**Kick-off: powered elbow exoskeleton, right arm**

A rehabilitation research group wants a wearable device that helps a person bend and stretch the elbow. Volunteers are booked, so the first units must be on arms this season. After that we build ten a year.

**What it must do**
- Support 2 kg at the forearm cuff for a quarter of any five minutes, with 9 N m at the elbow for short efforts.
- Move at up to 360 degrees a second, over at least 10 to 110 degrees of flexion.
- Never drive the elbow past straight. Some volunteers cannot straighten fully, so we must be able to end extension as early as 30 degrees of flexion.
- Move freely by hand with the power off.
- Measure the force between device and forearm, both ways, over everything the drive can produce.

**On the wearer**
- Upper arms 280 to 310 mm round, forearms 200 to 240 mm.
- At most 900 g on the arm, without the bench cable.
- Nothing more than 90 mm out from the arm's outer side, or more than 180 mm from the elbow axis along either limb. Shoulder and wrist stay free.
- Surfaces against the skin stay below 43 °C, the usual limit for long contact.
- A helper's fingers must not reach the places where travel ends.
- A wearer may once push against an end of travel with full strength; take 60 N m. The device must stay in one piece, but parts may need replacing afterwards.

**Surroundings**
Dry indoor laboratory. The bench gives 24 V and 110 W continuous, with short peaks, plus CAN at 1 Mbit/s and an input module with a 5 V supply, 0 to 5 V analogue inputs and digital inputs. One detachable cable joins it to the device.

**Making and money**
Our prototype workshop builds it. There is no budget for moulds, and one technician assembles each unit with hand tools. Parts for one unit, bench equipment apart, should cost no more than 1,000 euros.

## Design

**1. What the elbow asks for**

The cuff's middle sits 136.5 mm from the elbow axis. Holding 2 kg there takes 2 × 9.81 × 0.1365 = 2.7 N m, and the forearm side's own weight adds about 0.2. A drive rated at 3 N m covers that. A cuff beyond about 143 mm would not be covered.

- Peak: 9 N m / 0.1365 m = 66 N at the cuff; I use 67 N.
- Full push against a stop: 60 / 0.1365 = 440 N. The arm's middle lies 47.5 mm beside the load cell chosen below, so this also twists the structure with 440 × 0.0475 = 21 N m.

**2. A flat drive on the elbow axis**

I compare three layouts.

- A slim motor with a 60:1 gear fits along the arm. Against a 6:1 gear it multiplies the same rotor's inertia by (60/6)² = 100, and the wearer feels that with the power off.
- A motor on the bench with pull cables takes weight off the arm. At a friction of 0.1, a cable that turns through 180 degrees loses 27 per cent of its pull, which spoils free movement.
- A flat outer-rotor motor with one 6:1 planetary stage sits on the axis.

The third wins. I buy it whole, with encoder, bearings and CAN driver: 3 N m rated, 9 N m peak, 370 g. It is 39.5 mm long. The case's front face lies 35.5 mm out from the forearm padding, so the 90 mm limit leaves 54.5 mm for it. There is no brake, since one would lock the arm.

Its own bearings carry the forearm link. A second bearing would have to sit against the wearer's elbow. The price is a tilting moment: the arm's middle is 67.5 mm inside the case's face, so 67 N gives 4.5 N m and 440 N gives 30 N m.

**3. A short stack between case and arm**

From the case inward come an 8 mm limiter ring, the upper link's 5 mm ring foot, a 0.5 mm gap and the forearm link.

- Six flanged M3 screws on the case's 68 mm circle draw foot and limiter to the case. At 20 MPa under each 28 mm² head and a friction of 0.2, they hold 6 × 566 × 0.2 × 0.034 = 23 N m against the motor's 9.
- In a 60 N m push, two keys carry the rest from limiter to foot: 37 / 0.062 = 600 N each. The nylon creeps and the grip fades; with none left they carry 970 N each, or 970 / (8 × 3) = 40 MPa, so the test push must include slack screws. One key sits in a round hole and the other in a radial slot, which absorbs the scatter of two prints.
- A clamp also ties the case's rear face to the link. Its 34 mm gap leaves the sockets open.
- An aluminium hub sits metal to metal on the output flange, with three pins and six M3 screws. It reaches through the foot, where a nylon boss on the forearm link would come to 42 to 49 MPa in a 60 N m push, right at its limit.
- Six flanged M4 screws and two dogs join the forearm link to the hub. In that push the screws' grip holds 22 N m. Should the dogs crush under the other 38, the screws' shanks bear on 108 mm² of the link: 38 / 0.0175 / 108 = 20 MPa.

**4. Stops that fingers cannot reach**

Software limits alone fail when the controller does. Stops on the outside of the joint would be within a helper's reach. So two opposite fingers of the hub run inside the closed limiter. Both land together, so the stop adds no side load to the bearing.

Nitrile buffers meet them at 10 and 125 degrees of flexion, and hard faces at 8 and 127. A 60 N m push puts 60 / (2 × 0.026) = 1,150 N on each finger, about 30 MPa on the nylon.

Extension ends on two replaceable shoes, printed for the wearer to end travel anywhere from 10 to 42 degrees. They slide out through the limiter's rim. A 60 N m push drives the latest ones outward with 1,150 × sin 37° = 690 N, which the M3 screw through each bears at 690 / (3 × 7) = 33 MPa on the nylon.

**5. A nylon frame, printed to bend along its layers**

A milled aluminium upper link would be stronger. But it would need its curved shell carved from a large block or joined on, at 2.7 times nylon's density. Sintered PA12 makes link, foot and shell in one piece without a mould, which suits ten a year and the cost aim.

The upper shell is an open third of a tube, 91 mm across on its liner, with two 38 mm straps. It ends 160 mm above the axis.

The forearm bar is 30 × 17 mm. At 440 N its bending near the hub is about 18 MPa, before twist, against some 48 MPa at break.

The upper link is the weakest piece. I estimate that its notches begin to yield at about 25 N m if the shell is held rigidly. It is therefore printed lying on its outer face, so that it can stretch along its layers before it breaks.

**6. A cuff that measures its own push**

Motor current also contains gear friction and the link's weight, so it does not give the force at the skin. A multi-axis sensor would take too much of the 1,000 euros. One 50 kg beam load cell carries the cuff in normal use.

The cell dislikes twist. Two horns on the link therefore stand 0.9 mm free in pockets of the cuff, and share the load in an overload. A squeezed rubber pad holds the cuff on an 11 mm wide seat. With an estimated 660 N left after relaxing, rocking starts at 660 × 5.5 / 53 = 68 N. That is barely above the drive's 66 N.

A hook on the link guards the cuff against knocks. It stands 1.5 mm clear of the cover, so it carries none of the measured force.

**7. Leads and a known zero**

The sensor's 2.2 mm lead crosses the joint on its axis, between two curved cheeks. Over 115 degrees of travel it bends at most 60 either way. The cheeks suit R22; at the tightest I estimate R19, or 8.6 diameters.

The encoder reads the rotor, so it repeats every 360 / 6 = 60 degrees of elbow. A Hall switch at 60 degrees of flexion tells which turn it is.

Two power, two CAN, three sensor and three switch cores end at one latched ten-pole socket on the foot.

**8. Limits left to the controller**

From 360 degrees a second, slowing over the last 35 degrees is 32 rad/s². With 0.1 kg m² that takes 3.2 N m, or an estimated 8.5 when gravity pulls toward the stop.

For heat, torque is held to 1.6 N m root mean square over five minutes. Full load is then allowed for (1.6 / 2.85)² = 32 per cent of the time.

**Making**
- Sintered PA12: upper link, clamp, limiter, two stop shoes, forearm link, hub cap, cuff, cuff cover and lead clip. Screws that are opened again run in brass inserts or metal threads.
- Milled 6061: output hub, from two sides.
- Cut from sheet: fork shim (stainless), cell pad (nitrile), pad plate (aluminium).
- Cut to length from nitrile cord: four buffers.
- Cut and sewn: loop straps and hook tabs. Foam liners and the cable band are glued on.
- Bought: actuator, load cell, Hall switch, magnet, connectors and screws. The amplifier board is etched and assembled.

**Assembly and service**
1. Glue in buffers, Hall switch and magnet.
2. Lay the limiter on the actuator and screw the hub to the flange.
3. Fit clamp, upper link and shoes, then tighten the foot.
4. Screw the forearm link to the hub, which reaches through the foot, and fit the lead clip.
5. Build the cuff round the load cell, slide it onto the horns, then shim and bolt the cell.
6. Press in the sensor lead at mid-range and fit the hub cap.
7. Connect the sockets; add liners, straps and cable band.
8. Teach the zero, calibrate the force and try the stops on a dummy arm.

To change a shoe, slacken the foot's screws, remove the one through the shoe and pull it out sideways.

**Check against the brief**
- 2 kg for a quarter of the time: torque met, 2.85 of 3 N m; the 32 per cent duty is to be tested together with the case's temperature.
- 9 N m peak: met by the actuator's rating. Its bearings' tilting capacity is to be tested, and asked of the maker for the 30 N m of a full push.
- 360 degrees a second: not shown. The actuator reaches 1,400, but gaining or shedding 360 within 35 degrees takes an estimated 8.5 of its 9 N m. If a loaded trial fails, the controller must slow earlier. Full speed is left for 45 to 90 degrees of flexion only; the group must say whether that is enough.
- Range 10 to 110 degrees: met, 10 to 125.
- Extension limit at 30 degrees: not met yet; by estimate the aluminium plate below will meet it, to be tested at full speed. The latest shoes end travel at 42 degrees with their hard face at 40. The 11 degrees of wind-up worked out below would leave 40 - 11 = 29; shoes for 35 degrees would leave only 22. Such a run also loads the frame with 49.5 N m, and the upper link begins to yield at about 25, so without the plate it may wind up further. With the plate, 6.9 degrees of wind-up leave 40 - 6.9 = 33.1. Travel must end at least 12 degrees before the wearer's own limit.
- Never past straight: not met at full speed. The shoes end travel at 10 degrees, the latest that the range allows, with their hard face at 8. I estimate 2 degrees of wind-up under the motor's 9 N m, and take nothing off for the aluminium hub. At 360 degrees a second, the forearm and its load bring ½ × 0.1 × 6.28² = 2 J into the stop. If the motor keeps pushing and the weight adds 8.5 - 3.2 = 5.3 N m, the frame winds up 11 degrees, or 0.192 rad, at 49.5 N m: 49.5 / 2 × 0.192 = 2 + 14.3 × 0.192. That is 3 degrees past straight, where shoes for 5 degrees would let it go 8 past. The aluminium plate below must therefore cut the 2 degrees to 1. A full-speed run then takes 6.9 of the 8 degrees between hard face and straight, at 62 N m, which is to be tested. With a failed controller the drive could run faster still, so it needs a speed limit of its own.
- Free by hand: to be tested, estimated at 0.2 N m.
- Force over the full drive range: to be tested, because the margin before rocking is thin. If it rocks too soon, the pad must be squeezed harder, as the seat cannot grow beyond the cell's 12 mm.
- Arm sizes: to be tested. The straps are cut for 250 to 345 and 180 to 270 mm.
- 900 g: to be tested by weighing; the estimate is 700 to 810 g, without the aluminium plate that the 60 N m push still calls for.
- 90 mm outward: met, 74 mm from the forearm padding.
- 180 mm along the limbs: met, 160 and 157 mm.
- 43 °C: to be tested; the torque limit is set for it.
- Fingers away from the stops: met, they are enclosed, with (44 - 43) / 2 = 0.5 mm open round the hub. But the bent forearm link closes to 12 mm from the upper link's throat and 17 mm from its shell's lower edge, where ISO 13854 asks 25 mm for a finger; both must be cut back or covered.
- 60 N m push: not met yet, and to be tested. The upper link will yield and is then replaced, but it may also break. An aluminium plate, let into the upper link, must stiffen its foot and bar. Its shape, fastening and strength have to be worked out, and its weight set against the 90 g still free. The forearm link's joint to the aluminium hub is to be tested in the same push. The corners of the cuff's strap slots may yield, and the load cell's zero must be checked afterwards. Running into a stop at full speed may even reach the 62 N m worked out above, which the plate must bear too.
- Bench supply: continuous power met, 24 V × 4.5 A = 108 W, with CAN and one cable. Peak torque draws 24 V × 13 A = 312 W for up to 2 s; whether the bench's short peaks cover that is to be tested.
- 1,000 euros: not costed. The complete actuator, single-beam cell and mould-free prints serve it, but all parts must be priced before release.
- Own workshop, this season: not shown. The workshop must say whether it can sinter PA12, and the plate needs a date.

**Open points**
- The model that follows still has the upper link without its plate, and with these narrow finger gaps.
- This holds up release: no volunteer wears the device before the plate and the drive's own speed limit are worked out and fitted, and the finger gaps are widened or covered.

design.py (build123d, millimetres) builds the pieces and their assembly, and ends with product, the parts list, where each made piece names the folder of its shop programs. Its other words: bodies: what moves as one, the first standing still; joins: how the copies of a body hold; joints: a tree, each at 0 in the pose drawn; stops: copies that meet at the end of a range; cables: drawn only; order: each copy with the way it comes from, and how far; show: about six seconds of the product at work; stands: false if it is held, hung or bolted down; mounted: what a wall, door or bench holds; in_place: wound, tied or threaded where it sits; carries: the load of its use; yearly: how many are made in a year; spec: the ratings, loads, sizes and flows of such a product; drives: what moves each axis; tools: tool points with their payload. Part 1 of 2:

FILE: design.py
"""Powered elbow exoskeleton for a right arm.

Pieces are drawn as seen from the wearer's right: X forward, Y up, Z outward along the elbow axis,
with Z = 0 on the output face of the actuator's case. The forearm link and all that it carries
have their Z = 0 on that link's outer face. The elbow stands at 90 degrees.
"""
from math import asin, atan2, cos, degrees, hypot, radians, sin, sqrt

from build123d import *


AXIS_HEIGHT = 50
STRAIGHT, BENT, OVERRUN = -85, 35, 2  # 5 to 125 degrees of flexion between the buffers, before the shoes' setting; the hard faces lie 2 further on
LEAD_IN, PRINT_PLAY, PUSH_PLAY = 0.3, 0.3, 0.2
TAP_DRILL = {4: 3.3}
PITCH = {3: 0.5, 4: 0.7}
CLEAR = {2.5: 2.9, 3: 3.4, 4: 4.5}
COUNTERBORE = {2: 4.2, 3: 6.2, 4: 7.6}
FLANGED_HEAD = {3: (6.9, 1.65), 4: (9.4, 2.2)}  # ISO 7380-2: across, high
FLANGED_BORE = {3: 7.4, 4: 9.8}
COUNTERSINK_D = 5.6  # ISO 10642, M2.5
INSERT_LENGTH, INSERT_HOLE, INSERT_WALL = {2: 3, 2.5: 4, 3: 5}, {2: 4, 2.5: 6, 3: 6}, 0.5

# AK60-6 actuator. Mounting faces: 6 x M3 on 68, front and rear
CASE_D, SEAM, REAR_FACE = 79, 23.5, 29
MOUNT_CIRCLE, MOUNT_ANGLES, MOUNT_THREAD = 68, (30, 90, 150, 210, 270, 330), 6.5
PILOT_D, PILOT_HEIGHT, LIP_BORE = 49, 1, 34
CASE_SCREW_CIRCLE, CASE_SCREW_ANGLES, CASE_SCREW_SEAT, UNIT_SCREW_LENGTH = 72.5, (67.5, 157.5, 247.5, 337.5), 26.8, 6
CAP_D, CAP_TOP, CAP_WALL, CAP_FLAT, CAP_CHAMFER, CAP_WINDOW = 57, 38, 1.5, -23, 0.8, 29.6
CAP_SCREW_CIRCLE, CAP_SCREW_ANGLES, CAP_SCREW_SEAT, CAP_SCALLOP_D = 52, (45, 135, 225, 315), 35.5, 4.6
SOCKET_FLOOR = 30

# AK60-6 output flange: 25 across, 6 x M3 on 20, three pins
FLANGE_D, FLANGE_FACE, FLANGE_ROOT, FLANGE_CIRCLE, FLANGE_THREAD = 25, -1.5, 7, 20, 6.5
PIN_D, PIN_PROUD, PIN_CIRCLE, PIN_ANGLES = 3, 5, 18, (30, 150, 270)

# Sockets AMASS XT30PW-M, JST GH and JST SH: width, height, length, and where the mouth lies
XT30, XT30_MOUTH = (10.2, 5.2, 9), (-25.3, 0)
GH2, CAN_MOUTH = (5.75, 4.25, 4.05), (-21.3, 10.8)
SH3, SERIAL_MOUTH = (5, 2.9, 4.25), (-21.5, -10.7)
GH3, GH4 = (7, 4.25, 4.05), (8.25, 4.25, 4.05)
XT30_GRIP, GH_GRIP, XT30_POLES, GH_POLES, SOCKET_WALL, SOCKET_BACK, PLUG_TIGHT = 11, 2.5, 5, 1.25, 0.6, 1, 0.02

# Socket for the bench's harness, Molex Micro-Fit+ with panel ears, and its holder behind the actuator
HARNESS, HARNESS_AT, HARNESS_POLES = (6.85, 17, 15.85), (-45, 9, -26), 3
EAR_STOP, EAR_WIDTH, EAR_THICK, EAR_ROOT, BARB, LATCH_RAMP = 1.5, 3.6, 0.8, 13, 0.6, 1.4
# Molex's panel cut-out for ten poles, in a panel of 1.4 to 2.5: the window, the notches for the ears, and the notch for the latch's ramp
PANEL_THICK, PANEL_WINDOW, PANEL_EARS, PANEL_LATCH = 2, (7.1, 16.2), (4.1, 19.9), (1.6, 2)
HOLDER_DEPTH, HOLDER_WALL, HOLDER_ROOM, HOLDER_ROOT = 7, 2, 1, -32

# Clamp
CLAMP_D, CLAMP_BORE, CLAMP_FACE, CLAMP_GAP, CLAMP_EDGE = 81, 57.4, 36, 34, 1
CLAMP_ANGLES, CLAMP_SCREW_SEAT = (90, 30, 330, 270), 33.5
NECK_WIDTH, NECK_D, NECK_BORE = 38, 90, 79.6
LUG_D, LUG_Y, LUG_FACE = 40, 47, 1
LUG_SCREWS, LUG_HOLE = ((-9.5, 51), (9.5, 51)), 3.2
PEG_D, PEG_Y, PEG_HEIGHT = 8, 59, 3

# Upper link, and its foot: a ring that all six front screws of the actuator hold
UPPER_WIDTH, UPPER_TOP, UPPER_END_Y, UPPER_FACE, UPPER_BACK, UPPER_EDGE = 37, 160, 46, -8, -21, 3
UPPER_RECESS_WIDTH, UPPER_RECESS_FROM, UPPER_RECESS_TO, UPPER_RECESS_DEPTH, RECESS_CORNER, RECESS_BLEND = 20, 68, 151, 12, 2.5, 2
UPPER_SCREW_SEAT, FINGER_ROOM, THROAT_BACK, THROAT_BLEND = -15, 12.5, -22, 3
FOOT_D, FOOT_BORE, FOOT_BACK, FOOT_SCREW_SEAT, FOOT_BLEND = 76, 44, -13, -11, 12
EYE_FROM, EYE_THROAT, EYE_TO, EYE_WIDTH, EYE_BACK = -30.5, -36, -37.7, 8, -32

# Home switch in the eye's post, and its magnet in the forearm link's hub; they meet at 60 degrees of flexion
HOME, HOME_X, HOME_Z, HOME_POST_BACK, HOME_LEAD_D = -30, -26, -8, -27, 1
HALL, HALL_POLES, MAGNET_D, MAGNET_THICK = (1.5, 4.1, 3), 1.27, 4, 2
HALL_LEGS, HALL_LEG_THICK, HALL_BEND = 1.6, 0.4, 0.6  # flat TO-92: the legs leave the case's inner edge and are bent back clear of it

# Shell, for upper arms of 250 to 345 round. Angles run from the outer side of the arm toward the front
SHELL_R, SHELL_WALL, SHELL_X, SHELL_CENTRE, SHELL_BOTTOM = 52, 3.5, 8, -72, 66
SHELL_SWELL = 2.5  # the wall thickens by so much from its rear edge to the link
BAR_D, BAR_R, SLOT_WIDTH, SLOT_CORNER = 9, 52.9, 3, 1
FRONT_RIM = (29, 10, 7)  # angle of the strap bar; angle and thickness of the root that carries it
REAR_RIM = (-102, -82, 3.4)
STRAP_THICK, UPPER_STRAP_WIDTH, UPPER_STRAP_Y, SLOT_PLAY = 1.2, 38, (90, 136), 1.5
UPPER_ARM, UPPER_ARM_R, UPPER_SEWN_TO, UPPER_TAB = (-6.5, 0), 41, -190, (148, 212)
BAND_WIDTH, BAND_Y, BAND_FROM = 45, 125, -35
BAND_LANDING = 29  # on the straps, beyond the rear bar; a harness of 7 takes up 4.5 of it at most
LINER_THICK, LINER_MARGIN, UPPER_LINER_ANGLES, CUFF_LINER_ANGLE = 3, 2, (19, -92), 48

# Output hub, whose two fingers run in the limiter's closed tracks
HUB_D, HUB_BACK, HUB_BORE, HUB_SCREW_CIRCLE, HEAD_ROOM_D, FLANGE_SCREW_SEAT, PIN_PLAY = 43, -7.5, 10, 35, 26.5, -6.5, 0.03
FINGER_ANGLE, FINGER_WIDTH, FINGER_TIP_D, FINGER_RELIEF = -60, 8, 61, 5
DOG_WIDTH, DOG_CIRCLE, DOG_ANGLES, DOG_HEIGHT = 8, 39, (90, 270), 4
LIMITER_D, LIMITER_BORE, TRACK_D = 77, 44, 62
KEY_D, KEY_CIRCLE, KEY_ANGLES, KEY_SLOT = 8, 62, (0, 180), 1
SHOE_SETTING = 5  # the shoes are printed for their wearer: 5 to 37, which end travel at 10 to 42 degrees of flexion
SHOE_HEEL, SHOE_TOE, SHOE_LIP_FROM, SHOE_LIP, SHOE_NICK = -11, 15.5, 32, 2, 2
BUFFER_R, BUFFER_D, BUFFER_LENGTH, BUFFER_POCKET_D = 26, 3.5, 6, 4
TRACKS = (FINGER_ANGLE, FINGER_ANGLE + 180)
SHOE_ANGLES = [track + STRAIGHT - OVERRUN for track in TRACKS]

# Forearm link
FORE_Z = FOOT_BACK - 0.5
FORE_WIDTH, FORE_END, FORE_BACK, FORE_EDGE = 30, 115, -17, 3
FORE_RECESS_WIDTH, FORE_RECESS_FROM, FORE_RECESS_TO, FORE_RECESS_DEPTH = 10, 33, 86, 4
FORE_HUB_D, FORE_HUB_BACK, FORE_HUB_BLEND, BORE_MOUTH, HUB_SCREW_SEAT = 48, -14.2, 8, 1.5, -4.5
FORK_FROM = 94
FORK_HOLE, FORK_CORNER = 3.2, 1
SHIM_FROM, SHIM_TO, SHIM_WIDTH, SHIM_THICK = -7, 12, 11, 0.5
HOOK_FROM, HOOK_POST, HOOK_TO, HOOK_ROOT, HOOK_TOP, HOOK_LEG = 106, 8.5, 139.5, 6.5, 28, 8
HOOK_FACE, HOOK_UNDER, HOOK_BACK, HOOK_CORNER, HOOK_SWEEP = 12.5, 5.5, -2.5, 5, 10
CLIP_X, CLIP_Y, CLIP_SEAT, CLIP_WIDTH, CLIP_THICK = 111.5, -10.5, -13.2, 7, 1.8

# Overload stop: two horns on the fork stand free in pockets of the cuff's bulkhead, and take over when the cuff twists.
# Their faces are arcs about the arm's middle, so that they take the arm's push as well as its twist
HORN_LENGTH, HORN_INSIDE, HORN_OUTSIDE, HORN_RADII, HORN_ROOT = 5, 6.5, 14, (44, 53), 0.8
HORN_GAP, HORN_ROOM, BULKHEAD_TO, BULKHEAD_WIDTH, BULKHEAD_TOP = 0.9, 1, -11, 42, 3

# Leads. The sensor's lead lies in a groove and crosses the elbow on its axis, between two cheeks of the hub cap
LEAD_D, LEAD_BEND, SENSOR_LEAD_D, SENSOR_LEAD_Y, SENSOR_LEAD_Z, LEAD_GRIP, LEAD_MOUTH = 2.4, 8, 2.2, -17.5, -15.6, 2, 1.7
GROOVE_WIDTH, GROOVE_Y, GROOVE_BEND, GROOVE_TURNS, KEEPERS_X, KEEPER_LENGTH = 2.6, -11.5, 10, (107, 92), (34, 58, 82), 5
FLEX_R, FLARE_FROM, FLARE_ANGLE, CAP_BEND = 10 * SENSOR_LEAD_D, 9, 75, 7
FLARE_TURN = -(STRAIGHT + BENT) / 2  # in the middle of the range the lead runs straight
HUB_CAP_THICK, HUB_CAP_CIRCLE, HUB_CAP_ANGLES = 2, 36, (90, 270)
TUNNEL_WIDTH = 3

# Beam load cell, 50 kg. A wearer's 60 N m against a stop are 440 N at the cuff, and twist it with 21 N m.
# The horns share that with the cell, and keep it below its yield.
# Stops, links and cuff bear it as a single event: their notches yield, and the cell's zero is checked afterwards
OVERLOAD = 440
CELL_FROM, CELL_LENGTH, CELL_WIDTH, CELL_DEPTH, CELL_FACE = 95, 55, 10, 12, -0.5
CELL_HOLES, CELL_PITCH = 40, 8.5  # two holes at each end
CELL_EYE_D, CELL_EYES, CELL_WAIST, GAUGE_LENGTH, GAUGE_THICK = 5.5, 7, 3, 12, 0.5
CELL_X, CELL_Z = CELL_FROM + CELL_LENGTH / 2, CELL_FACE - CELL_DEPTH / 2
CELL_SCREWS = (CELL_HOLES / 2, CELL_HOLES / 2 - CELL_PITCH)
FORK_BOLT_X, FORK_SCREW_X = (CELL_X - x for x in CELL_SCREWS)

# Cuff, drawn about its own middle
CUFF_X, BOX_LENGTH, BOX_WIDTH, BOX_TOP = 136.5, 41, 69, 1
BOX_WALL, BOX_FLOOR, BOX_BACK, BOX_POST_D, CELL_ROOM = 2.5, -15, -30, 6.4, 1
JAW_THICK, JAW_HOLE, SEAT_FROM, SEAT_TO, SEAT_WIDTH, SEAT_HEIGHT, BED_FROM = 4.5, 6, -7, 13.5, 11, 1.5, -11
PAD_LENGTH, PAD_WIDTH, PAD_THICK, PAD_SQUEEZE, PLATE_THICK = 19.5, 11, 6, 1, 1.5
GUARD_LENGTH, GUARD_WIDTH, GUARD_FACE, GUARD_BACK = 4.5, 13.5, -10.5, -20.5
SADDLE_R, SADDLE_WALL, SADDLE_CENTRE, SADDLE_RISE, TAPER = 40.5, 5.5, -54, 5.8, 7
SADDLE_TOP, SADDLE_BOTTOM = (52, 57, 80), (60, 65, 84)  # slot from, slot to, edge
SHOULDER_FROM, SHOULDER_HIGH, SHOULDER_ROUND, LEG_PROUD, LEG_CORNER = 24, 29, 10, 1, 1.4  # the shoulders and legs that carry the strap bars
CUFF_STRAP_WIDTH, CUFF_STRAP_SHIFT, FOREARM_CENTRE = 30, -4, (2, -6)
CUFF_SEWN_TO, CUFF_TAB = 145, (122, 178)
COVER_THICK, COVER_SCREWS_X, COVER_SCREWS_Y, COVER_LIP = 3, 33, 63, 1
LEDGE_LENGTH, LEDGE_WIDTH, LEDGE_Y, LEDGE_HEIGHT, LEDGE_EDGE = 14, 7, 1, 7, 2
RIB_WIDTH, RIB_PITCH, RIB_LENGTH, RIB_HEIGHT, RIB_EDGE = 8.4, 9.2, 22, 5.5, 3.5
AMP_LENGTH, AMP_WIDTH, AMP_CORNER, AMP_X, AMP_Y, AMP_SEAT, AMP_BOSS_D, BOARD_THICK, BOARD_HOLE = 25, 20, 6, 4.5, -21.5, -13.5, 6, 1.6, 2.2
AMP_SCREWS, CELL_SOCKET_AT = ((-8.5, -6.5), (9, 6.5)), (5.5, -3.5)
AMP_MOUTH = (1 - AMP_LENGTH / 2, SENSOR_LEAD_Y - AMP_Y)
AMP_TOP = AMP_SEAT + BOARD_THICK
AMP_PLUG_Z = AMP_TOP + GH3[1] / 2
JAW_SCREWS_X = [CELL_X + x - CUFF_X for x in CELL_SCREWS]
PAD_X, JAW_BACK = sum(JAW_SCREWS_X) / 2, CELL_WIDTH / 2 + SEAT_HEIGHT + JAW_THICK
PLATE_Y = JAW_BACK + PAD_THICK - PAD_SQUEEZE
CUFF_LINER_WIDTH, CUFF_LINER_SHIFT = BOX_LENGTH - 3 * LINER_MARGIN, -1
UPPER_LINER_WIDTH = UPPER_TOP - SHELL_BOTTOM - 2 * LINER_MARGIN
COVER_FACE = BOX_TOP + COVER_THICK
HUB_CAP_BACK = FORE_BACK - HUB_CAP_THICK
HOME_LEAD_Z = FORE_Z + HOME_Z - HALL[2] / 2 - HALL_LEGS
SIGNAL_PLUG_X = AMP_X + AMP_MOUTH[0] - GH_GRIP

UP = (Align.CENTER, Align.CENTER, Align.MIN)


def polar(d, angle):
    return d / 2 * cos(radians(angle)), d / 2 * sin(radians(angle))


def ring_of(d, angles):
    return [polar(d, a) for a in angles]


def chamfered(steps):
    """A turned outline of (diameter, z) or (diameter, z, chamfer) with its chamfers cut."""
    out = []
    for k, (d, z, *size) in enumerate(steps):
        if not size:
            out.append((d, z))
            continue
        for d1, z1, *_ in (steps[k - 1], steps[(k + 1) % len(steps)]):
            share = size[0] / hypot((d1 - d) / 2, z1 - z)
            out.append((d + (d1 - d) * share, z + (z1 - z) * share))
    return out


def half_section(steps):
    with BuildSketch(Plane.XZ) as section:
        with BuildLine():
            Polyline([(d / 2, z) for d, z in chamfered(steps)], close=True)
        make_face()
    return section.sketch


def rounds(places, d, z0, z1, mode=Mode.ADD):
    """Round bosses or holes along Z."""
    with Locations([(x, y, min(z0, z1)) for x, y in places]):
        Cylinder(d / 2, abs(z1 - z0), align=UP, mode=mode)


def holes(places, d, z0, z1):
    rounds(places, d, z0, z1, Mode.SUBTRACT)


def lead_ins(places, d, face, way):
    """Chamfers at the mouths of holes that run from a face along Z."""
    with Locations([Location((x, y, face), (90 - 90 * way, 0, 0)) for x, y in places]):
        Cone(d / 2 + LEAD_IN, d / 2, LEAD_IN, align=UP, mode=Mode.SUBTRACT)


def pegs(places, d, root, tip):
    """Round pegs along Z, with chamfered tips."""
    with BuildPart(mode=Mode.PRIVATE) as peg:
        revolve(half_section([(0, root), (d, root), (d, tip, 0.5), (0, tip)]), Axis.Z)
    return [Pos(x, y) * peg.part for x, y in places]


def block(x0, x1, y0, y1, z0, z1, mode=Mode.ADD):
    with Locations(((x0 + x1) / 2, (y0 + y1) / 2, (z0 + z1) / 2)):
        return Box(abs(x1 - x0), abs(y1 - y0), abs(z1 - z0), mode=mode)


def insert_holes(places, size, face, way):
    """For heat-set inserts, with room under them for the melt and the screw's tip."""
    holes(places, size + 2 * INSERT_WALL, face, face + way * INSERT_HOLE[size])


def cross_hole(x, z, d, y0, y1):
    """A hole along Y."""
    with Locations(Location((x, (y0 + y1) / 2, z), (90, 0, 0))):
        Cylinder(d / 2, abs(y1 - y0), mode=Mode.SUBTRACT)


def lead_keeper(z, bore):
    """The section of a round seat that a lead snaps into from the inner side."""
    with BuildSketch() as seat:
        with Locations((0, z)):
            Circle(bore / 2)
            Rectangle(LEAD_MOUTH, 2 * bore, align=(Align.CENTER, Align.MAX))
    return seat.sketch


def open_scallops(circle, angles, d):
    """Seats for screw heads, open toward the rim."""
    with BuildSketch() as seats:
        for angle in angles:
            with Locations(polar(circle + d, angle)):
                SlotCenterToCenter(d, d, rotation=angle)
    return seats.sketch


MOUNT_HOLES = ring_of(MOUNT_CIRCLE, MOUNT_ANGLES)
CASE_HOLES = ring_of(CASE_SCREW_CIRCLE, CASE_SCREW_ANGLES)
CAP_HOLES = ring_of(CAP_SCREW_CIRCLE, CAP_SCREW_ANGLES)
PINS = ring_of(PIN_CIRCLE, PIN_ANGLES)
FLANGE_HOLES = ring_of(FLANGE_CIRCLE, range(0, 360, 60))
HUB_HOLES = ring_of(HUB_SCREW_CIRCLE, range(0, 360, 60))
HUB_CAP_HOLES = ring_of(HUB_CAP_CIRCLE, HUB_CAP_ANGLES)
KEYS = ring_of(KEY_CIRCLE, KEY_ANGLES)
HUB_PINS = ring_of(PIN_CIRCLE, [a - FINGER_ANGLE for a in PIN_ANGLES])
COVER_HOLES = [(i * COVER_SCREWS_X / 2, j * COVER_SCREWS_Y / 2) for i in (-1, 1) for j in (-1, 1)]
AMP_HOLES = [(x + AMP_X, y + AMP_Y) for x, y in AMP_SCREWS]
PAD_HOLES = [(i * CELL_PITCH / 2, 0) for i in (-1, 1)]
MAGNET_PLACE = Rot(0, 0, 180 - HOME) * Location((FORE_HUB_D / 2 - MAGNET_THICK - PUSH_PLAY, 0, HOME_Z), (0, 90, 0))
CENTRE = [(0, 0)]


# ---------------------------------------------------------------- actuator
# Bought whole, with its motor, 6 to 1 planetary gear, bearings, encoder and driver; only its outside is drawn

def make_actuator_case():
    bore, notch = FLANGE_D + 0.1, 0.3
    with BuildPart() as case:
        revolve(half_section([
            (0, FLANGE_ROOT + 0.05), (bore, FLANGE_ROOT + 0.05), (bore, 0), (LIP_BORE, 0), (LIP_BORE, -PILOT_HEIGHT, LEAD_IN), (PILOT_D, -PILOT_HEIGHT, LEAD_IN),
            (PILOT_D, 0), (CASE_D, 0, 0.5), (CASE_D, SEAM - notch), (CASE_D - 2 * notch, SEAM), (CASE_D, SEAM + notch), (CASE_D, REAR_FACE, 0.5),
            (CAP_D, REAR_FACE), (CAP_D, CAP_TOP, CAP_CHAMFER), (0, CAP_TOP)]), Axis.Z)
        # The driver's cover has a flat, with a window for the sockets
        block(-CAP_D, CAP_FLAT, -CAP_D, CAP_D, REAR_FACE, CAP_TOP, Mode.SUBTRACT)
        block(CAP_FLAT, XT30_MOUTH[0] + XT30[2], -CAP_WINDOW / 2, CAP_WINDOW / 2, SOCKET_FLOOR, CAP_TOP - CAP_WALL, Mode.SUBTRACT)
        extrude(Plane.XY.offset(CAP_SCREW_SEAT) * open_scallops(CAP_SCREW_CIRCLE, CAP_SCREW_ANGLES, CAP_SCALLOP_D), CAP_TOP, dir=(0, 0, 1), mode=Mode.SUBTRACT)
        holes(CAP_HOLES, 2, CAP_SCREW_SEAT - UNIT_SCREW_LENGTH - 1, CAP_SCREW_SEAT)
        holes(CASE_HOLES, COUNTERBORE[2], CASE_SCREW_SEAT, REAR_FACE)
        holes(CASE_HOLES, 2, CASE_SCREW_SEAT - UNIT_SCREW_LENGTH - 1, CASE_SCREW_SEAT)
        holes(MOUNT_HOLES, 3, 0, MOUNT_THREAD)
        holes(MOUNT_HOLES, 3, REAR_FACE - MOUNT_THREAD, REAR_FACE)
    return case.part


def make_actuator_output():
    with BuildPart() as output:
        revolve(half_section([(0, FLANGE_FACE), (FLANGE_D, FLANGE_FACE, LEAD_IN), (FLANGE_D, FLANGE_ROOT), (0, FLANGE_ROOT)]), Axis.Z)
        add(pegs(PINS, PIN_D, FLANGE_FACE, FLANGE_FACE - PIN_PROUD))
        holes(FLANGE_HOLES, 3, FLANGE_FACE, FLANGE_FACE + FLANGE_THREAD)
    return output.part


# ---------------------------------------------------------------- hub and stops

def hub_blank():
    """The hub's disc with its two stop fingers."""
    with BuildSketch() as blank:
        Circle(FINGER_TIP_D / 2)
        Rectangle(FINGER_TIP_D, FINGER_WIDTH, mode=Mode.INTERSECT)
        Circle(HUB_D / 2)
    return blank.sketch


def hub_outline():
    """The fingers' roots are rounded into the disc, so that their faces are flat from end to end."""
    with BuildSketch() as outline:
        add(hub_blank())
        with GridLocations(HUB_D + FINGER_RELIEF, FINGER_WIDTH + FINGER_RELIEF, 2, 2):
            SlotCenterToCenter(FINGER_RELIEF, FINGER_RELIEF, mode=Mode.SUBTRACT)
        add(open_scallops(DOG_CIRCLE, DOG_ANGLES, DOG_WIDTH), mode=Mode.SUBTRACT)
    return outline.sketch


def make_output_hub():
    """Takes the torque from the flange metal to metal, through the upper link's foot, and hands it to the forearm link by six M4 screws and two dogs.
    Both fingers meet their stops together, so that a stop puts no side load on the actuator's bearing."""
    with BuildPart() as hub:
        extrude(Plane.XY.offset(HUB_BACK) * hub_outline(), FLANGE_FACE - HUB_BACK, dir=(0, 0, 1))
        with BuildSketch(Plane.XY.offset(FORE_Z)):
            Circle(HUB_D / 2)
            add(open_scallops(DOG_CIRCLE, DOG_ANGLES, DOG_WIDTH), mode=Mode.SUBTRACT)
        extrude(amount=HUB_BACK - FORE_Z)
        holes(CENTRE, HEAD_ROOM_D, FORE_Z, FLANGE_SCREW_SEAT)
        holes(CENTRE, HUB_BORE, HUB_BACK, FLANGE_FACE)
        lead_ins(CENTRE, HUB_BORE, FLANGE_SCREW_SEAT, 1)
        holes(HUB_PINS, PIN_D + PIN_PLAY, HUB_BACK, FLANGE_FACE)
        lead_ins(HUB_PINS, PIN_D + PIN_PLAY, FLANGE_FACE, -1)
        holes(FLANGE_HOLES, CLEAR[3], HUB_BACK, FLANGE_FACE)
        holes(HUB_HOLES, 4, FORE_Z, FLANGE_FACE)
    return hub.part


def buffer_place(angle, side):
    """On the leading (1) or trailing (-1) face of a finger that stands at this angle."""
    return Rot(0, 0, angle) * Location((BUFFER_R, side * FINGER_WIDTH / 2, (HUB_BACK + FLANGE_FACE) / 2), (-90 * side, 0, 0))


def make_buffer():
    """A stub of cord that stands 0.9 proud of a hard face. It softens the landing, and has room to sink into its pocket."""
    with BuildPart() as buffer:
        Cylinder(BUFFER_D / 2, BUFFER_LENGTH, align=UP)
    return buffer.part


def make_limiter():
    """A ring with two tracks, which the case and the upper link's foot shut on both sides, so that nobody reaches a stop.
    Of the two lands between the tracks, one face ends the flexion and the other backs a stop shoe; each land is keyed to the foot."""
    seat, seat_depth = PILOT_D + PRINT_PLAY, PILOT_HEIGHT + PUSH_PLAY
    with BuildPart() as limiter:
        revolve(half_section([(seat, 0, LEAD_IN), (LIMITER_D, 0), (LIMITER_D, UPPER_FACE), (LIMITER_BORE, UPPER_FACE, LEAD_IN),
                              (LIMITER_BORE, -seat_depth), (seat, -seat_depth)]), Axis.Z)
        with BuildSketch(Plane.XY.offset(UPPER_FACE)):
            for track in TRACKS:
                first, last = track + STRAIGHT - OVERRUN, track + BENT + OVERRUN
                Polygon((0, 0), *ring_of(2 * TRACK_D, (first, (first + last) / 2, last)), align=None)
                Rectangle(TRACK_D, FINGER_WIDTH, rotation=last, align=(Align.MIN, Align.CENTER))
            Circle(TRACK_D / 2, mode=Mode.INTERSECT)
            # Windows in the rim, through which the shoes are changed
            for angle in SHOE_ANGLES:
                add(shoe_window(PRINT_PLAY), rotation=angle)
        extrude(amount=-UPPER_FACE - PILOT_HEIGHT, mode=Mode.SUBTRACT)
        with Locations([buffer_place(track + BENT, 1) for track in TRACKS]):
            Cylinder(BUFFER_POCKET_D / 2, BUFFER_LENGTH, align=UP, mode=Mode.SUBTRACT)
        add(pegs(KEYS, KEY_D - PUSH_PLAY, UPPER_FACE, UPPER_FACE - PEG_HEIGHT))
        holes(MOUNT_HOLES, CLEAR[3], UPPER_FACE, 0)
    return limiter.part


def shoe_window(play=0):
    """A shoe slides in along X, with its heel on the land, until its lip seats."""
    toe = SHOE_TOE + play
    with BuildSketch() as window:
        Polygon((0, SHOE_HEEL), (LIMITER_D, SHOE_HEEL), (LIMITER_D, toe + SHOE_LIP), (SHOE_LIP_FROM, toe + SHOE_LIP), (SHOE_LIP_FROM, toe), (0, toe), align=None)
    return window.sketch


def make_stop_shoe():
    """Ends the extension. With the foot's screws slackened and the one through it taken out, it is drawn out sideways by its nick."""
    with BuildPart() as shoe:
        with BuildSketch(mode=Mode.PRIVATE) as track:
            Circle(TRACK_D / 2)
            with Locations((0, -FINGER_WIDTH / 2)):
                Rectangle(TRACK_D, TRACK_D, align=(Align.CENTER, Align.MIN), mode=Mode.INTERSECT)
        with BuildSketch(Plane.XY.offset(UPPER_FACE)):
            add(shoe_window())
            Circle(LIMITER_D / 2, mode=Mode.INTERSECT)
            Circle(LIMITER_BORE / 2, mode=Mode.SUBTRACT)
            add(track.sketch, rotation=SHOE_SETTING, mode=Mode.SUBTRACT)
        extrude(amount=-UPPER_FACE - PILOT_HEIGHT)
        with Locations(buffer_place(SHOE_SETTING + OVERRUN, -1)):
            Cylinder(BUFFER_POCKET_D / 2, BUFFER_LENGTH, align=UP, mode=Mode.SUBTRACT)
        holes(ring_of(MOUNT_CIRCLE, [a - SHOE_ANGLES[0] for a in MOUNT_ANGLES]), CLEAR[3], UPPER_FACE, 0)
        with Locations(((LIMITER_D - SHOE_NICK) / 2, SHOE_TOE / 2, (UPPER_FACE - PILOT_HEIGHT) / 2)):
            Box(2 * SHOE_NICK, SHOE_NICK, 2 * SHOE_NICK, rotation=(0, 0, -30), mode=Mode.SUBTRACT)
    return shoe.part


# ---------------------------------------------------------------- printed frame

def make_clamp():
    with BuildPart() as clamp:
        with BuildSketch(Plane.XY.offset(REAR_FACE)):
            Circle(NECK_D / 2)
            Rectangle(NECK_WIDTH, NECK_D, align=(Align.CENTER, Align.MIN), mode=Mode.INTERSECT)
            Circle(CLAMP_D / 2)
            Circle(CLAMP_BORE / 2, mode=Mode.SUBTRACT)
            Rectangle(CLAMP_D, CLAMP_GAP, align=(Align.MAX, Align.CENTER), mode=Mode.SUBTRACT)
        extrude(amount=CLAMP_FACE - REAR_FACE)
        fillet(clamp.edges().group_by(Axis.Z)[-1], CLAMP_EDGE)
        # Arched wall along the actuator
        with BuildSketch(Plane.XY.offset(UPPER_FACE)):
            Circle(NECK_D / 2)
            Rectangle(NECK_WIDTH, NECK_D, align=(Align.CENTER, Align.MIN), mode=Mode.INTERSECT)
            Circle(NECK_BORE / 2, mode=Mode.SUBTRACT)
        extrude(amount=REAR_FACE - UPPER_FACE)
        with BuildPart() as lug:
            rounds([(0, LUG_Y)], LUG_D, UPPER_FACE, LUG_FACE)
            fillet(lug.edges().group_by(Axis.Z)[-1], 2 * CLAMP_EDGE)
            holes(CENTRE, NECK_BORE, UPPER_FACE, LUG_FACE)
        screws = ring_of(MOUNT_CIRCLE, CLAMP_ANGLES)
        holes(screws, CLEAR[3], REAR_FACE, CLAMP_FACE)
        holes(screws, COUNTERBORE[3], CLAMP_SCREW_SEAT, CLAMP_FACE)
        holes(LUG_SCREWS, LUG_HOLE, UPPER_FACE, LUG_FACE)
        insert_holes(LUG_SCREWS, 3, UPPER_FACE, 1)
        holes([(0, PEG_Y)], PEG_D, UPPER_FACE, UPPER_FACE + PEG_HEIGHT + 0.5)
    return clamp.part


def round_arm(r, angle, centre=(0, 0)):
    """A point of a section through the arm; angle 0 is the arm's outer side."""
    return centre[0] + r * sin(radians(angle)), centre[1] + r * cos(radians(angle))


def end_angle(outside):
    """The angle that the rounded edge of the saddle's wall takes up."""
    return degrees(SADDLE_WALL / 2 / (outside - SADDLE_WALL / 2))


def recess(x, y, length, width, face, depth):
    """What a link's recess takes away; its corners and its floor are blended."""
    with BuildPart() as room:
        block(x - length / 2, x + length / 2, y - width / 2, y + width / 2, face - depth, face)
        fillet(room.edges().filter_by(Axis.Z), RECESS_CORNER)
        fillet(room.edges().group_by(Axis.Z)[0], RECESS_BLEND)
    return room.part


def across_upper_arm(y):
    """A section through the upper arm, whose middle lies ahead of the elbow's axis; its normal points down."""
    return Plane((SHELL_X, y, SHELL_CENTRE), x_dir=(1, 0, 0), z_dir=(0, -1, 0))


def shell_section():
    """An open third of a tube. Each edge thickens into a round strap bar."""
    inner = SHELL_R - SHELL_WALL
    with BuildSketch() as section:
        with Locations((0, SHELL_SWELL)):
            Circle(SHELL_R)
        Polygon((0, 0), *(round_arm(2 * SHELL_R, a) for a in (FRONT_RIM[0], (FRONT_RIM[0] + REAR_RIM[0]) / 2, REAR_RIM[0])), align=None, mode=Mode.INTERSECT)
        for bar, root, thick in (FRONT_RIM, REAR_RIM):
            ends = [(*round_arm(BAR_R, bar), BAR_D / 2), (*round_arm(inner + thick / 2 - 0.1, root), thick / 2)]
            for x, y, r in ends:
                with Locations((x, y)):
                    Circle(r)
            (out, _), (back, _) = runs([*ends, ends[0]])
            Polygon(beside(ends[0], out), beside(ends[1], out), beside(ends[1], back), beside(ends[0], back), align=None)
        Circle(inner, mode=Mode.SUBTRACT)
    return section.sketch


def bar_slot(bar, root):
    """The room that a strap takes beside its bar, with rounded ends."""
    reach, half = (BAR_D / 2 + SLOT_WIDTH) * (1 if root > bar else -1), (UPPER_STRAP_WIDTH + SLOT_PLAY) / 2
    with BuildPart() as slot:
        with BuildSketch():
            with Locations((reach / 2, BAR_R)):
                Rectangle(abs(reach), 2 * BAR_D)
            with Locations((0, BAR_R)):
                Circle(BAR_D / 2 - 0.02, mode=Mode.SUBTRACT)
        extrude(amount=half, both=True)
        fillet([e for e in slot.edges() if abs(e.center().Z) > half - 0.01 and abs(e.center().Y - BAR_R) < 0.01], SLOT_CORNER)
    return slot.part.rotate(Axis.Z, -bar)


def socket_holder():
    """A thin panel with the socket's cut-out, in a deep rim; drawn about the socket's rear face."""
    top, latch = EAR_STOP + PANEL_THICK, PANEL_WINDOW[0] / 2 + PANEL_LATCH[0]
    rear, front, end = -latch - HOLDER_ROOM, PANEL_WINDOW[0] / 2 + HOLDER_ROOM, PANEL_EARS[1] / 2 + HOLDER_ROOM
    with BuildPart() as holder:
        block(rear - HOLDER_WALL, front + HOLDER_WALL, top - HOLDER_DEPTH, top, -end - HOLDER_WALL, FOOT_BACK - HARNESS_AT[2])
        block(rear - HOLDER_WALL, HOLDER_ROOT - HARNESS_AT[0], top - HOLDER_DEPTH, top + HOLDER_WALL, FOOT_BACK - HARNESS_AT[2], UPPER_FACE - HARNESS_AT[2])
        block(rear, front, top - HOLDER_DEPTH, EAR_STOP, -end, end, Mode.SUBTRACT)
        with BuildSketch(Plane.XZ):
            Rectangle(*PANEL_WINDOW)
            Rectangle(*PANEL_EARS)
            Rectangle(latch, PANEL_LATCH[1], align=(Align.MAX, Align.CENTER))
        extrude(amount=-top, mode=Mode.SUBTRACT)
    return holder.part


def lead_eye():
    """A post on the foot. The sensor's lead enters by a trumpet of its flexing radius and is gripped behind it; the home switch sits lower down."""
    lead_z, home_z, cheek = FORE_Z + SENSOR_LEAD_Z, FORE_Z + HOME_Z, FLEX_R - LEAD_GRIP / 2
    with BuildPart() as eye:
        block(EYE_TO, EYE_FROM, -EYE_WIDTH / 2, EYE_WIDTH / 2, EYE_BACK, FOOT_BACK)
        fillet(eye.edges().group_by(Axis.Z)[0], 1)
        block(EYE_FROM, HOME_X, -EYE_WIDTH / 2, EYE_WIDTH / 2, HOME_POST_BACK, FOOT_BACK)
        with BuildSketch(Plane.XY.offset(lead_z)):
            with Locations((EYE_THROAT, 0)):
                Rectangle(EYE_FROM - EYE_THROAT, EYE_WIDTH / 2, align=(Align.MIN, Align.MIN))
            with Locations((EYE_THROAT, FLEX_R)):
                Circle(cheek, mode=Mode.SUBTRACT)
        revolve(axis=Axis((0, 0, lead_z), (1, 0, 0)), mode=Mode.SUBTRACT)
        extrude(Plane.YZ.offset(EYE_TO) * lead_keeper(lead_z, LEAD_GRIP), EYE_THROAT - EYE_TO, dir=(1, 0, 0), mode=Mode.SUBTRACT)
        block(EYE_THROAT, EYE_FROM, -LEAD_MOUTH / 2, LEAD_MOUTH / 2, EYE_BACK, lead_z, Mode.SUBTRACT)
        with Locations((HOME_X, 0, home_z)):
            Box(HALL[0], HALL[1] + PRINT_PLAY, HALL[2] + PRINT_PLAY, align=(Align.MAX, Align.CENTER, Align.CENTER), mode=Mode.SUBTRACT)
        # Beside the switch's pocket its legs have room to bend into the slot for their cores
        legs = HALL_POLES + HALL_LEG_THICK / 2 + PRINT_PLAY
        block(HOME_X - HALL[0], HOME_X, -legs, legs, HOME_LEAD_Z, home_z, Mode.SUBTRACT)
        with BuildSketch(Plane.YZ.offset(EYE_TO)):
            with Locations((0, HOME_LEAD_Z)):
                SlotCenterToCenter(2 * HALL_POLES, HOME_LEAD_D + 2 * PRINT_PLAY)
        extrude(amount=HOME_X - EYE_TO, mode=Mode.SUBTRACT)
    return eye.part


def make_upper_link():
    half = UPPER_WIDTH / 2
    with BuildPart() as link:
        block(-half, half, UPPER_END_Y, UPPER_TOP, UPPER_BACK, UPPER_FACE)
        fillet(link.edges().filter_by(Axis.Y).group_by(Axis.Z)[-1], UPPER_EDGE)
        # The throat between shell and foot is cut back, so that a finger has room between it and the bent forearm link
        with BuildSketch(Plane.XY.offset(THROAT_BACK)):
            with Locations((0, UPPER_END_Y)):
                Circle(half)
                Rectangle(UPPER_WIDTH, SHELL_BOTTOM - UPPER_END_Y, align=(Align.CENTER, Align.MIN))
            Rectangle(UPPER_TOP, FORE_WIDTH + 2 * FINGER_ROOM, rotation=BENT, mode=Mode.SUBTRACT)
        extrude(amount=FOOT_BACK - THROAT_BACK)
        # Foot
        with BuildSketch(Plane.XY.offset(FOOT_BACK)) as foot:
            Rectangle(UPPER_WIDTH, UPPER_END_Y, align=(Align.CENTER, Align.MIN))
            Circle(FOOT_D / 2)
            fillet([v for v in foot.vertices() if abs(abs(v.X) - half) < 0.01 and v.Y < FOOT_D / 2], FOOT_BLEND)
        extrude(amount=UPPER_FACE - FOOT_BACK)
        revolve(half_section([(0, FOOT_BACK), (FOOT_BORE + 2 * BORE_MOUTH, FOOT_BACK), (FOOT_BORE, FOOT_BACK + BORE_MOUTH), (FOOT_BORE, UPPER_FACE), (0, UPPER_FACE)]), Axis.Z, mode=Mode.SUBTRACT)
        # Shell, on a bed behind the bar
        with BuildSketch(across_upper_arm(UPPER_TOP)) as shell:
            with Locations((-SHELL_X, 0)):
                Rectangle(UPPER_WIDTH, UPPER_BACK - SHELL_CENTRE, align=(Align.CENTER, Align.MIN))
            Circle(SHELL_R - SHELL_WALL / 2, mode=Mode.SUBTRACT)
            add(shell_section())
        extrude(amount=UPPER_TOP - SHELL_BOTTOM, dir=(0, -1, 0))
        # The throat's inner front edge is rounded, and blended with both its faces into the shell's lower edge
        with BuildPart(mode=Mode.SUBTRACT):
            block(half - THROAT_BLEND, half, UPPER_END_Y - THROAT_BLEND, SHELL_BOTTOM, THROAT_BACK, THROAT_BACK + THROAT_BLEND)
            cross_hole(half - THROAT_BLEND, THROAT_BACK + THROAT_BLEND, 2 * THROAT_BLEND, 0, SHELL_BOTTOM)
        with BuildPart() as blend:
            block(-half, half, SHELL_BOTTOM - THROAT_BLEND - 1, SHELL_BOTTOM, THROAT_BACK, FOOT_BACK)
            fillet(blend.edges().filter_by(Axis.Y).group_by(Axis.X)[-1].sort_by(Axis.Z)[0], THROAT_BLEND)
            block(-half, UPPER_WIDTH, SHELL_BOTTOM, SHELL_BOTTOM + 1, 2 * THROAT_BACK, FOOT_BACK)
            fillet([e for e in blend.edges() if e.is_interior], THROAT_BLEND)
            extrude(shell.sketch, UPPER_TOP - SHELL_BOTTOM + THROAT_BLEND, dir=(0, -1, 0), mode=Mode.INTERSECT)
        add([across_upper_arm(y) * bar_slot(bar, root) for y in UPPER_STRAP_Y for bar, root, _ in (FRONT_RIM, REAR_RIM)], mode=Mode.SUBTRACT)
        add(recess(0, (UPPER_RECESS_FROM + UPPER_RECESS_TO) / 2, UPPER_RECESS_WIDTH, UPPER_RECESS_TO - UPPER_RECESS_FROM, UPPER_FACE, UPPER_RECESS_DEPTH), mode=Mode.SUBTRACT)
        add([lead_eye(), Pos(HARNESS_AT) * socket_holder()])
        add(pegs([(0, PEG_Y)], PEG_D - PRINT_PLAY, UPPER_FACE, UPPER_FACE + PEG_HEIGHT))
        # The limiter's front key centres the foot in a round hole; the rear one clocks it in a slot
        holes(KEYS[:1], KEY_D, UPPER_FACE - PEG_HEIGHT - PRINT_PLAY, UPPER_FACE)
        lead_ins(KEYS[:1], KEY_D, UPPER_FACE, -1)
        for width, depth, taper in ((KEY_D, PEG_HEIGHT + PRINT_PLAY, 0), (KEY_D + 2 * LEAD_IN, LEAD_IN, 45)):
            with BuildSketch(Plane.XY.offset(UPPER_FACE)):
                with Locations(KEYS[1]):
                    SlotCenterToCenter(KEY_SLOT, width)
            extrude(amount=-depth, taper=taper, mode=Mode.SUBTRACT)
        holes(LUG_SCREWS + tuple(MOUNT_HOLES), CLEAR[3], THROAT_BACK, UPPER_FACE)
        holes(LUG_SCREWS, COUNTERBORE[3], THROAT_BACK, UPPER_SCREW_SEAT)
        # Five of the foot's screw seats are open to its rim; the top one lies in the bar
        holes(MOUNT_HOLES, FLANGED_BORE[3], THROAT_BACK, FOOT_SCREW_SEAT)
        seats = open_scallops(MOUNT_CIRCLE, [a for a in MOUNT_ANGLES if a != 90], FLANGED_BORE[3])
        extrude(Plane.XY.offset(FOOT_BACK) * seats, FOOT_SCREW_SEAT - FOOT_BACK, dir=(0, 0, 1), mode=Mode.SUBTRACT)
    return link.part


def groove_path():
    """From the clip along the edge of the forearm link's inner face to its hub."""
    wheels = [(x, y - side * GROOVE_BEND, side * GROOVE_BEND) for x, y, side in zip(GROOVE_TURNS, (SENSOR_LEAD_Y, GROOVE_Y), (-1, 1))]
    return [(FORE_END, SENSOR_LEAD_Y, 0), *wheels, (FORE_HUB_D / 3, GROOVE_Y, 0)]


def cap_path():
    """From the groove through the hub cap to the elbow's axis."""
    x, y, _ = Vector(FLARE_FROM, -CAP_BEND).rotate(Axis.Z, FLARE_TURN)
    return [(FORE_HUB_D, GROOVE_Y, 0), (x + 2 * CAP_BEND, GROOVE_Y + CAP_BEND, -CAP_BEND), (x, y, CAP_BEND), (0, 0, 0)]


def flare():
    """The lead's slot opens toward the rear between two cheeks, on which it bends 60 degrees each way, at ten times its diameter."""
    with BuildSketch() as slot:
        cheeks = [(FLARE_FROM, side * FLEX_R, -side * (FLEX_R - GROOVE_WIDTH / 2)) for side in (1, -1)]
        ways = (180 - FLARE_ANGLE, 180 + FLARE_ANGLE)
        leaves = [beside(cheek, heading) for cheek, heading in zip(cheeks, ways)]
        far = [tuple(Vector(spot) + Vector(polar(2 * FORE_HUB_D, heading)))[:2] for spot, heading in zip(leaves, ways)]
        Polygon(cheeks[0][:2], leaves[0], far[0], (-2 * FORE_HUB_D, 0), far[1], leaves[1], cheeks[1][:2], align=None)
        with Locations([cheek[:2] for cheek in cheeks]):
            Circle(FLEX_R - GROOVE_WIDTH / 2, mode=Mode.SUBTRACT)
    return slot.sketch.rotate(Axis.Z, FLARE_TURN)


def horn_section(gap=0, room=0):
    """In Y and Z: the strip of a ring round the arm that both horns lie in."""
    with BuildSketch() as section:
        with Locations((0, SADDLE_CENTRE)):
            Circle(HORN_RADII[1] + gap)
            Circle(HORN_RADII[0] - gap, mode=Mode.SUBTRACT)
            Rectangle(2 * (HORN_OUTSIDE + room), 2 * HORN_RADII[1], align=(Align.CENTER, Align.MIN), mode=Mode.INTERSECT)
    return section.sketch

def make_forearm_link():
    half, cell, cell_back = FORE_WIDTH / 2, CELL_WIDTH / 2, CELL_FACE - CELL_DEPTH
    peg_tip, groove_floor, step = FLANGE_SCREW_SEAT + PEG_HEIGHT - FORE_Z, SENSOR_LEAD_Z + GROOVE_WIDTH / 2, FORE_HUB_BACK - FORE_BACK
    with BuildPart() as link:
        with BuildSketch(Plane.XY.offset(FORE_BACK)) as plan:
            Rectangle(FORE_END, FORE_WIDTH, align=(Align.MIN, Align.CENTER))
            Circle(FORE_HUB_D / 2)
            fillet([v for v in plan.vertices() if 0 < v.X < FORE_HUB_D / 2], FORE_HUB_BLEND)
        extrude(amount=-FORE_BACK)
        fillet([e for e in link.edges().group_by(Axis.Z)[-1] if e.center().X < FORE_END - 1], FORE_EDGE)
        # The hub's back is sunk for the cap. Its outer face lies on the output hub, in which a peg centres it and two dogs key it
        revolve(half_section([(0, FORE_BACK), (FORE_HUB_D + 3 * step, FORE_BACK), (FORE_HUB_D + PRINT_PLAY, FORE_HUB_BACK), (0, FORE_HUB_BACK)]), Axis.Z, mode=Mode.SUBTRACT)
        rounds(CENTRE, FORE_HUB_D, -FORE_EDGE, 0)
        add(pegs(CENTRE, HUB_BORE - PUSH_PLAY, 0, peg_tip))
        with BuildPart() as dogs:
            with BuildSketch():
                add(open_scallops(DOG_CIRCLE, [a + FINGER_ANGLE for a in DOG_ANGLES], DOG_WIDTH - PUSH_PLAY))
                Circle(HUB_D / 2, mode=Mode.INTERSECT)
            extrude(amount=DOG_HEIGHT)
            chamfer(dogs.edges().group_by(Axis.Z)[-1], 0.5)
        with Locations(MAGNET_PLACE):
            Cylinder((MAGNET_D + PUSH_PLAY) / 2, 2 * MAGNET_THICK, align=UP, mode=Mode.SUBTRACT)
        add(recess((FORE_RECESS_FROM + FORE_RECESS_TO) / 2, 0, FORE_RECESS_TO - FORE_RECESS_FROM, FORE_RECESS_WIDTH, 0, FORE_RECESS_DEPTH), mode=Mode.SUBTRACT)
        # The hook guards the cuff against knocks; it stands clear of the cover, so that no force passes the load cell by
        with BuildPart() as hook:
            with BuildSketch(Plane.XY.offset(HOOK_BACK)) as outline:
                with BuildLine():
                    Polyline((HOOK_FROM, HOOK_ROOT), (HOOK_FROM + HOOK_POST, HOOK_ROOT), (HOOK_FROM + HOOK_POST, HOOK_TOP - HOOK_LEG),
                             (HOOK_TO, HOOK_TOP - HOOK_LEG), (HOOK_TO, HOOK_TOP), (HOOK_FROM, HOOK_TOP), close=True)
                make_face()
                fillet(outline.vertices().group_by(Axis.Y)[-1].sort_by(Axis.X)[0], HOOK_CORNER)
            extrude(amount=HOOK_FACE - HOOK_BACK)
            root = hook.edges().group_by(Axis.Z)[-1].sort_by(Axis.Y)[0]
            fillet(root, HOOK_SWEEP)
            fillet([e for e in hook.edges() if e.center().Z > HOOK_FACE - HOOK_SWEEP + 1 and e.bounding_box().max.Z > HOOK_FACE - 0.01
                    and (e.bounding_box().min.Z > HOOK_FACE - 0.01 or e.geom_type == GeomType.CIRCLE)
                    and abs(e.center().Y - HOOK_ROOT - HOOK_SWEEP) > 0.01], 2 * CLAMP_EDGE)
            block(HOOK_FROM + HOOK_POST, HOOK_TO, 0, HOOK_TOP, HOOK_BACK, HOOK_UNDER, Mode.SUBTRACT)
        # Fork: the load cell lies on its floor; a shim takes up the play, and a bolt and a screw hold it
        with BuildPart(mode=Mode.SUBTRACT) as fork:
            block(FORK_FROM, FORE_END, -cell, cell + SHIM_THICK, cell_back, 0)
            fillet(fork.edges().filter_by(Axis.Z).group_by(Axis.X)[0], FORK_CORNER)
        cross_hole(FORK_BOLT_X, CELL_Z, FORK_HOLE, -half, half)
        cross_hole(FORK_SCREW_X, CELL_Z, FORK_HOLE, 0, half)
        # Horns of the overload stop
        with BuildPart() as horns:
            with BuildSketch(Plane.YZ.offset(FORE_END)) as section:
                add(horn_section())
                Rectangle(2 * HORN_INSIDE, FORE_END, mode=Mode.SUBTRACT)
                fillet(section.vertices(), 1.5 * HORN_ROOT)
            extrude(amount=HORN_LENGTH)
            chamfer(horns.edges().group_by(Axis.X)[-1], 0.5)
        fillet([e for e in link.edges() if abs(e.center().X - FORE_END) < 0.01 and horns.part.distance_to(e.center()) < 0.01], HORN_ROOT)
        # Round-bottomed groove for the sensor's lead, with keepers that the lead snaps into, and the seat of its clip
        with BuildPart(mode=Mode.SUBTRACT) as groove:
            extrude(Plane.XY.offset(FORE_BACK) * band(groove_path(), GROOVE_WIDTH), groove_floor - FORE_BACK, dir=(0, 0, 1))
            fillet([e for e in groove.edges().group_by(Axis.Z)[-1] if abs(e.length - GROOVE_WIDTH) > 0.01], SENSOR_LEAD_D / 2)
            for x in KEEPERS_X:
                for side in (1, -1):
                    block(x - KEEPER_LENGTH / 2, x + KEEPER_LENGTH / 2, GROOVE_Y + side * LEAD_MOUTH / 2, GROOVE_Y + side * GROOVE_WIDTH,
                          FORE_BACK, SENSOR_LEAD_Z - LEAD_MOUTH / 2, Mode.SUBTRACT)
        seat = CLIP_WIDTH / 2 + PRINT_PLAY
        block(CLIP_X - seat, FORE_END, -half, CLIP_Y + seat, FORE_BACK, CLIP_SEAT, Mode.SUBTRACT)
        holes([(CLIP_X, CLIP_Y)], CLEAR[2.5], FORE_BACK, 0)
        holes(HUB_HOLES, CLEAR[4], FORE_BACK, 0)
        holes(HUB_HOLES, FLANGED_BORE[4], FORE_BACK, HUB_SCREW_SEAT)
        insert_holes(HUB_CAP_HOLES, 2.5, FORE_HUB_BACK, 1)
    return link.part


def make_hub_cap():
    """Guides the sensor's lead over the elbow's axis, and keeps the screw heads from the wearer's elbow."""
    with BuildPart() as cap:
        rounds(CENTRE, FORE_HUB_D, HUB_CAP_BACK, FORE_HUB_BACK)
        fillet(cap.edges().group_by(Axis.Z)[0], 1.5)
        with BuildSketch(Plane.XY.offset(FORE_BACK)):
            add([band(cap_path(), GROOVE_WIDTH), flare()])
        extrude(amount=FORE_HUB_BACK - FORE_BACK, dir=(0, 0, 1), mode=Mode.SUBTRACT)
        with Locations([Location((x, y, HUB_CAP_BACK), (180, 0, 0)) for x, y in HUB_CAP_HOLES]):
            CounterSinkHole(CLEAR[2.5] / 2, COUNTERSINK_D / 2, counter_sink_angle=90)
    return cap.part


def make_fork_shim():
    """Its thickness is picked to fill the fork as printed, from 0.3 to 0.8."""
    with BuildPart() as shim:
        block(SHIM_FROM, SHIM_TO, -SHIM_WIDTH / 2, SHIM_WIDTH / 2, 0, SHIM_THICK)
        holes([(0, 0), (CELL_PITCH, 0)], CLEAR[3], 0, SHIM_THICK)
    return shim.part


def across_forearm(along=0):
    """A section through the upper half of the cuff, which leans toward the wrist."""
    way = Vector(cos(radians(TAPER)), -sin(radians(TAPER)), 0)
    return Plane(Vector(0, SADDLE_RISE, SADDLE_CENTRE) + way * along, x_dir=(-way.Y, way.X, 0), z_dir=way)


def upper_half(section, along, width):
    """The upper half of a tapered cuff piece, from its section."""
    with BuildPart() as half:
        extrude(across_forearm(along) * section, width / 2, both=True)
        split(bisect_by=Plane.XZ, keep=Keep.BOTTOM)
    return half.part


def strap_way(slot_from, slot_to, edge):
    """What the strap takes from the saddle: a slot with rounded edges and corners, and the room round its bar, between two deep legs."""
    rim, r = end_angle(SADDLE_R), SADDLE_WALL / 2 + 0.1
    middle, near, first, last = SADDLE_R - r, slot_from - rim, slot_to + rim, edge - rim
    (x, y), far = round_arm(middle, near), 2 * SADDLE_R
    with BuildPart() as way:
        with BuildSketch():
            Polygon((x + r, far), (x + r, y), (x, y), (0, 0), (far, -SADDLE_R), (far, far), align=None)
            with Locations((x, y)):
                Circle(r, mode=Mode.SUBTRACT)
            SlotArc(ThreePointArc([round_arm(middle, a) for a in (first, (first + last) / 2, last)], mode=Mode.PRIVATE), 2 * r, mode=Mode.SUBTRACT)
        extrude(amount=(CUFF_STRAP_WIDTH + SLOT_PLAY) / 2, both=True)
        ends = way.edges().group_by(Axis.Z)
        fillet([e for e in ends[0] + ends[-1] if e.geom_type == GeomType.CIRCLE or abs(e.center().X - x - r) < 0.01], LEG_CORNER)
    return way.part


def saddle_half(slot_from, slot_to, edge):
    """Flat under the box, then round the arm; a shoulder runs from the box's side to the strap bar."""
    inner, r, tip = SADDLE_R - SADDLE_WALL, (SADDLE_WALL + LEG_PROUD) / 2, edge - end_angle(SADDLE_R)
    (x, y), back = round_arm(inner + r, tip), -3 * SADDLE_RISE
    with BuildPart() as half:
        with BuildSketch(mode=Mode.PRIVATE) as section:
            with BuildLine():
                Polyline((0, inner), (back, inner), (back, SADDLE_R), (SHOULDER_FROM, SADDLE_R), (x + r, SHOULDER_HIGH), (x + r, y))
                ThreePointArc((x + r, y), (x, y - r), round_arm(inner, tip))
                CenterArc((0, 0), inner, 90, -tip)
            make_face()
            fillet(section.vertices().group_by(Axis.X)[-1].sort_by(Axis.Y)[-1], SHOULDER_ROUND)
        add(upper_half(section.sketch, 0, 2 * BOX_LENGTH))
        Box(BOX_LENGTH, 8 * SADDLE_R, 8 * SADDLE_R, mode=Mode.INTERSECT)
        add(across_forearm(CUFF_STRAP_SHIFT) * strap_way(slot_from, slot_to, edge), mode=Mode.SUBTRACT)
    return half.part


def box_room(margin=0):
    """The inside of the cuff's box, between its four posts and behind the bulkhead."""
    with BuildSketch() as room:
        Rectangle(BOX_LENGTH - 2 * (BOX_WALL + margin), BOX_WIDTH - 2 * (BOX_WALL + margin))
        with Locations(COVER_HOLES):
            Circle(BOX_POST_D / 2 + margin, mode=Mode.SUBTRACT)
        with Locations((BULKHEAD_TO + margin, 0)):
            Rectangle(BOX_LENGTH, BULKHEAD_WIDTH + 2 * margin, align=(Align.MAX, Align.CENTER), mode=Mode.SUBTRACT)
    return room.sketch


def tunnel_path():
    """In X and Z: from the amplifier's plug down through the bulkhead to the clip."""
    x0, x1 = SIGNAL_PLUG_X, -BOX_LENGTH / 2 - 1
    return [(x0 + 1, AMP_PLUG_Z, 0), (x0, AMP_PLUG_Z - CAP_BEND, CAP_BEND), (x1, SENSOR_LEAD_Z + CAP_BEND, -CAP_BEND), (x1 - 1, SENSOR_LEAD_Z, 0)]
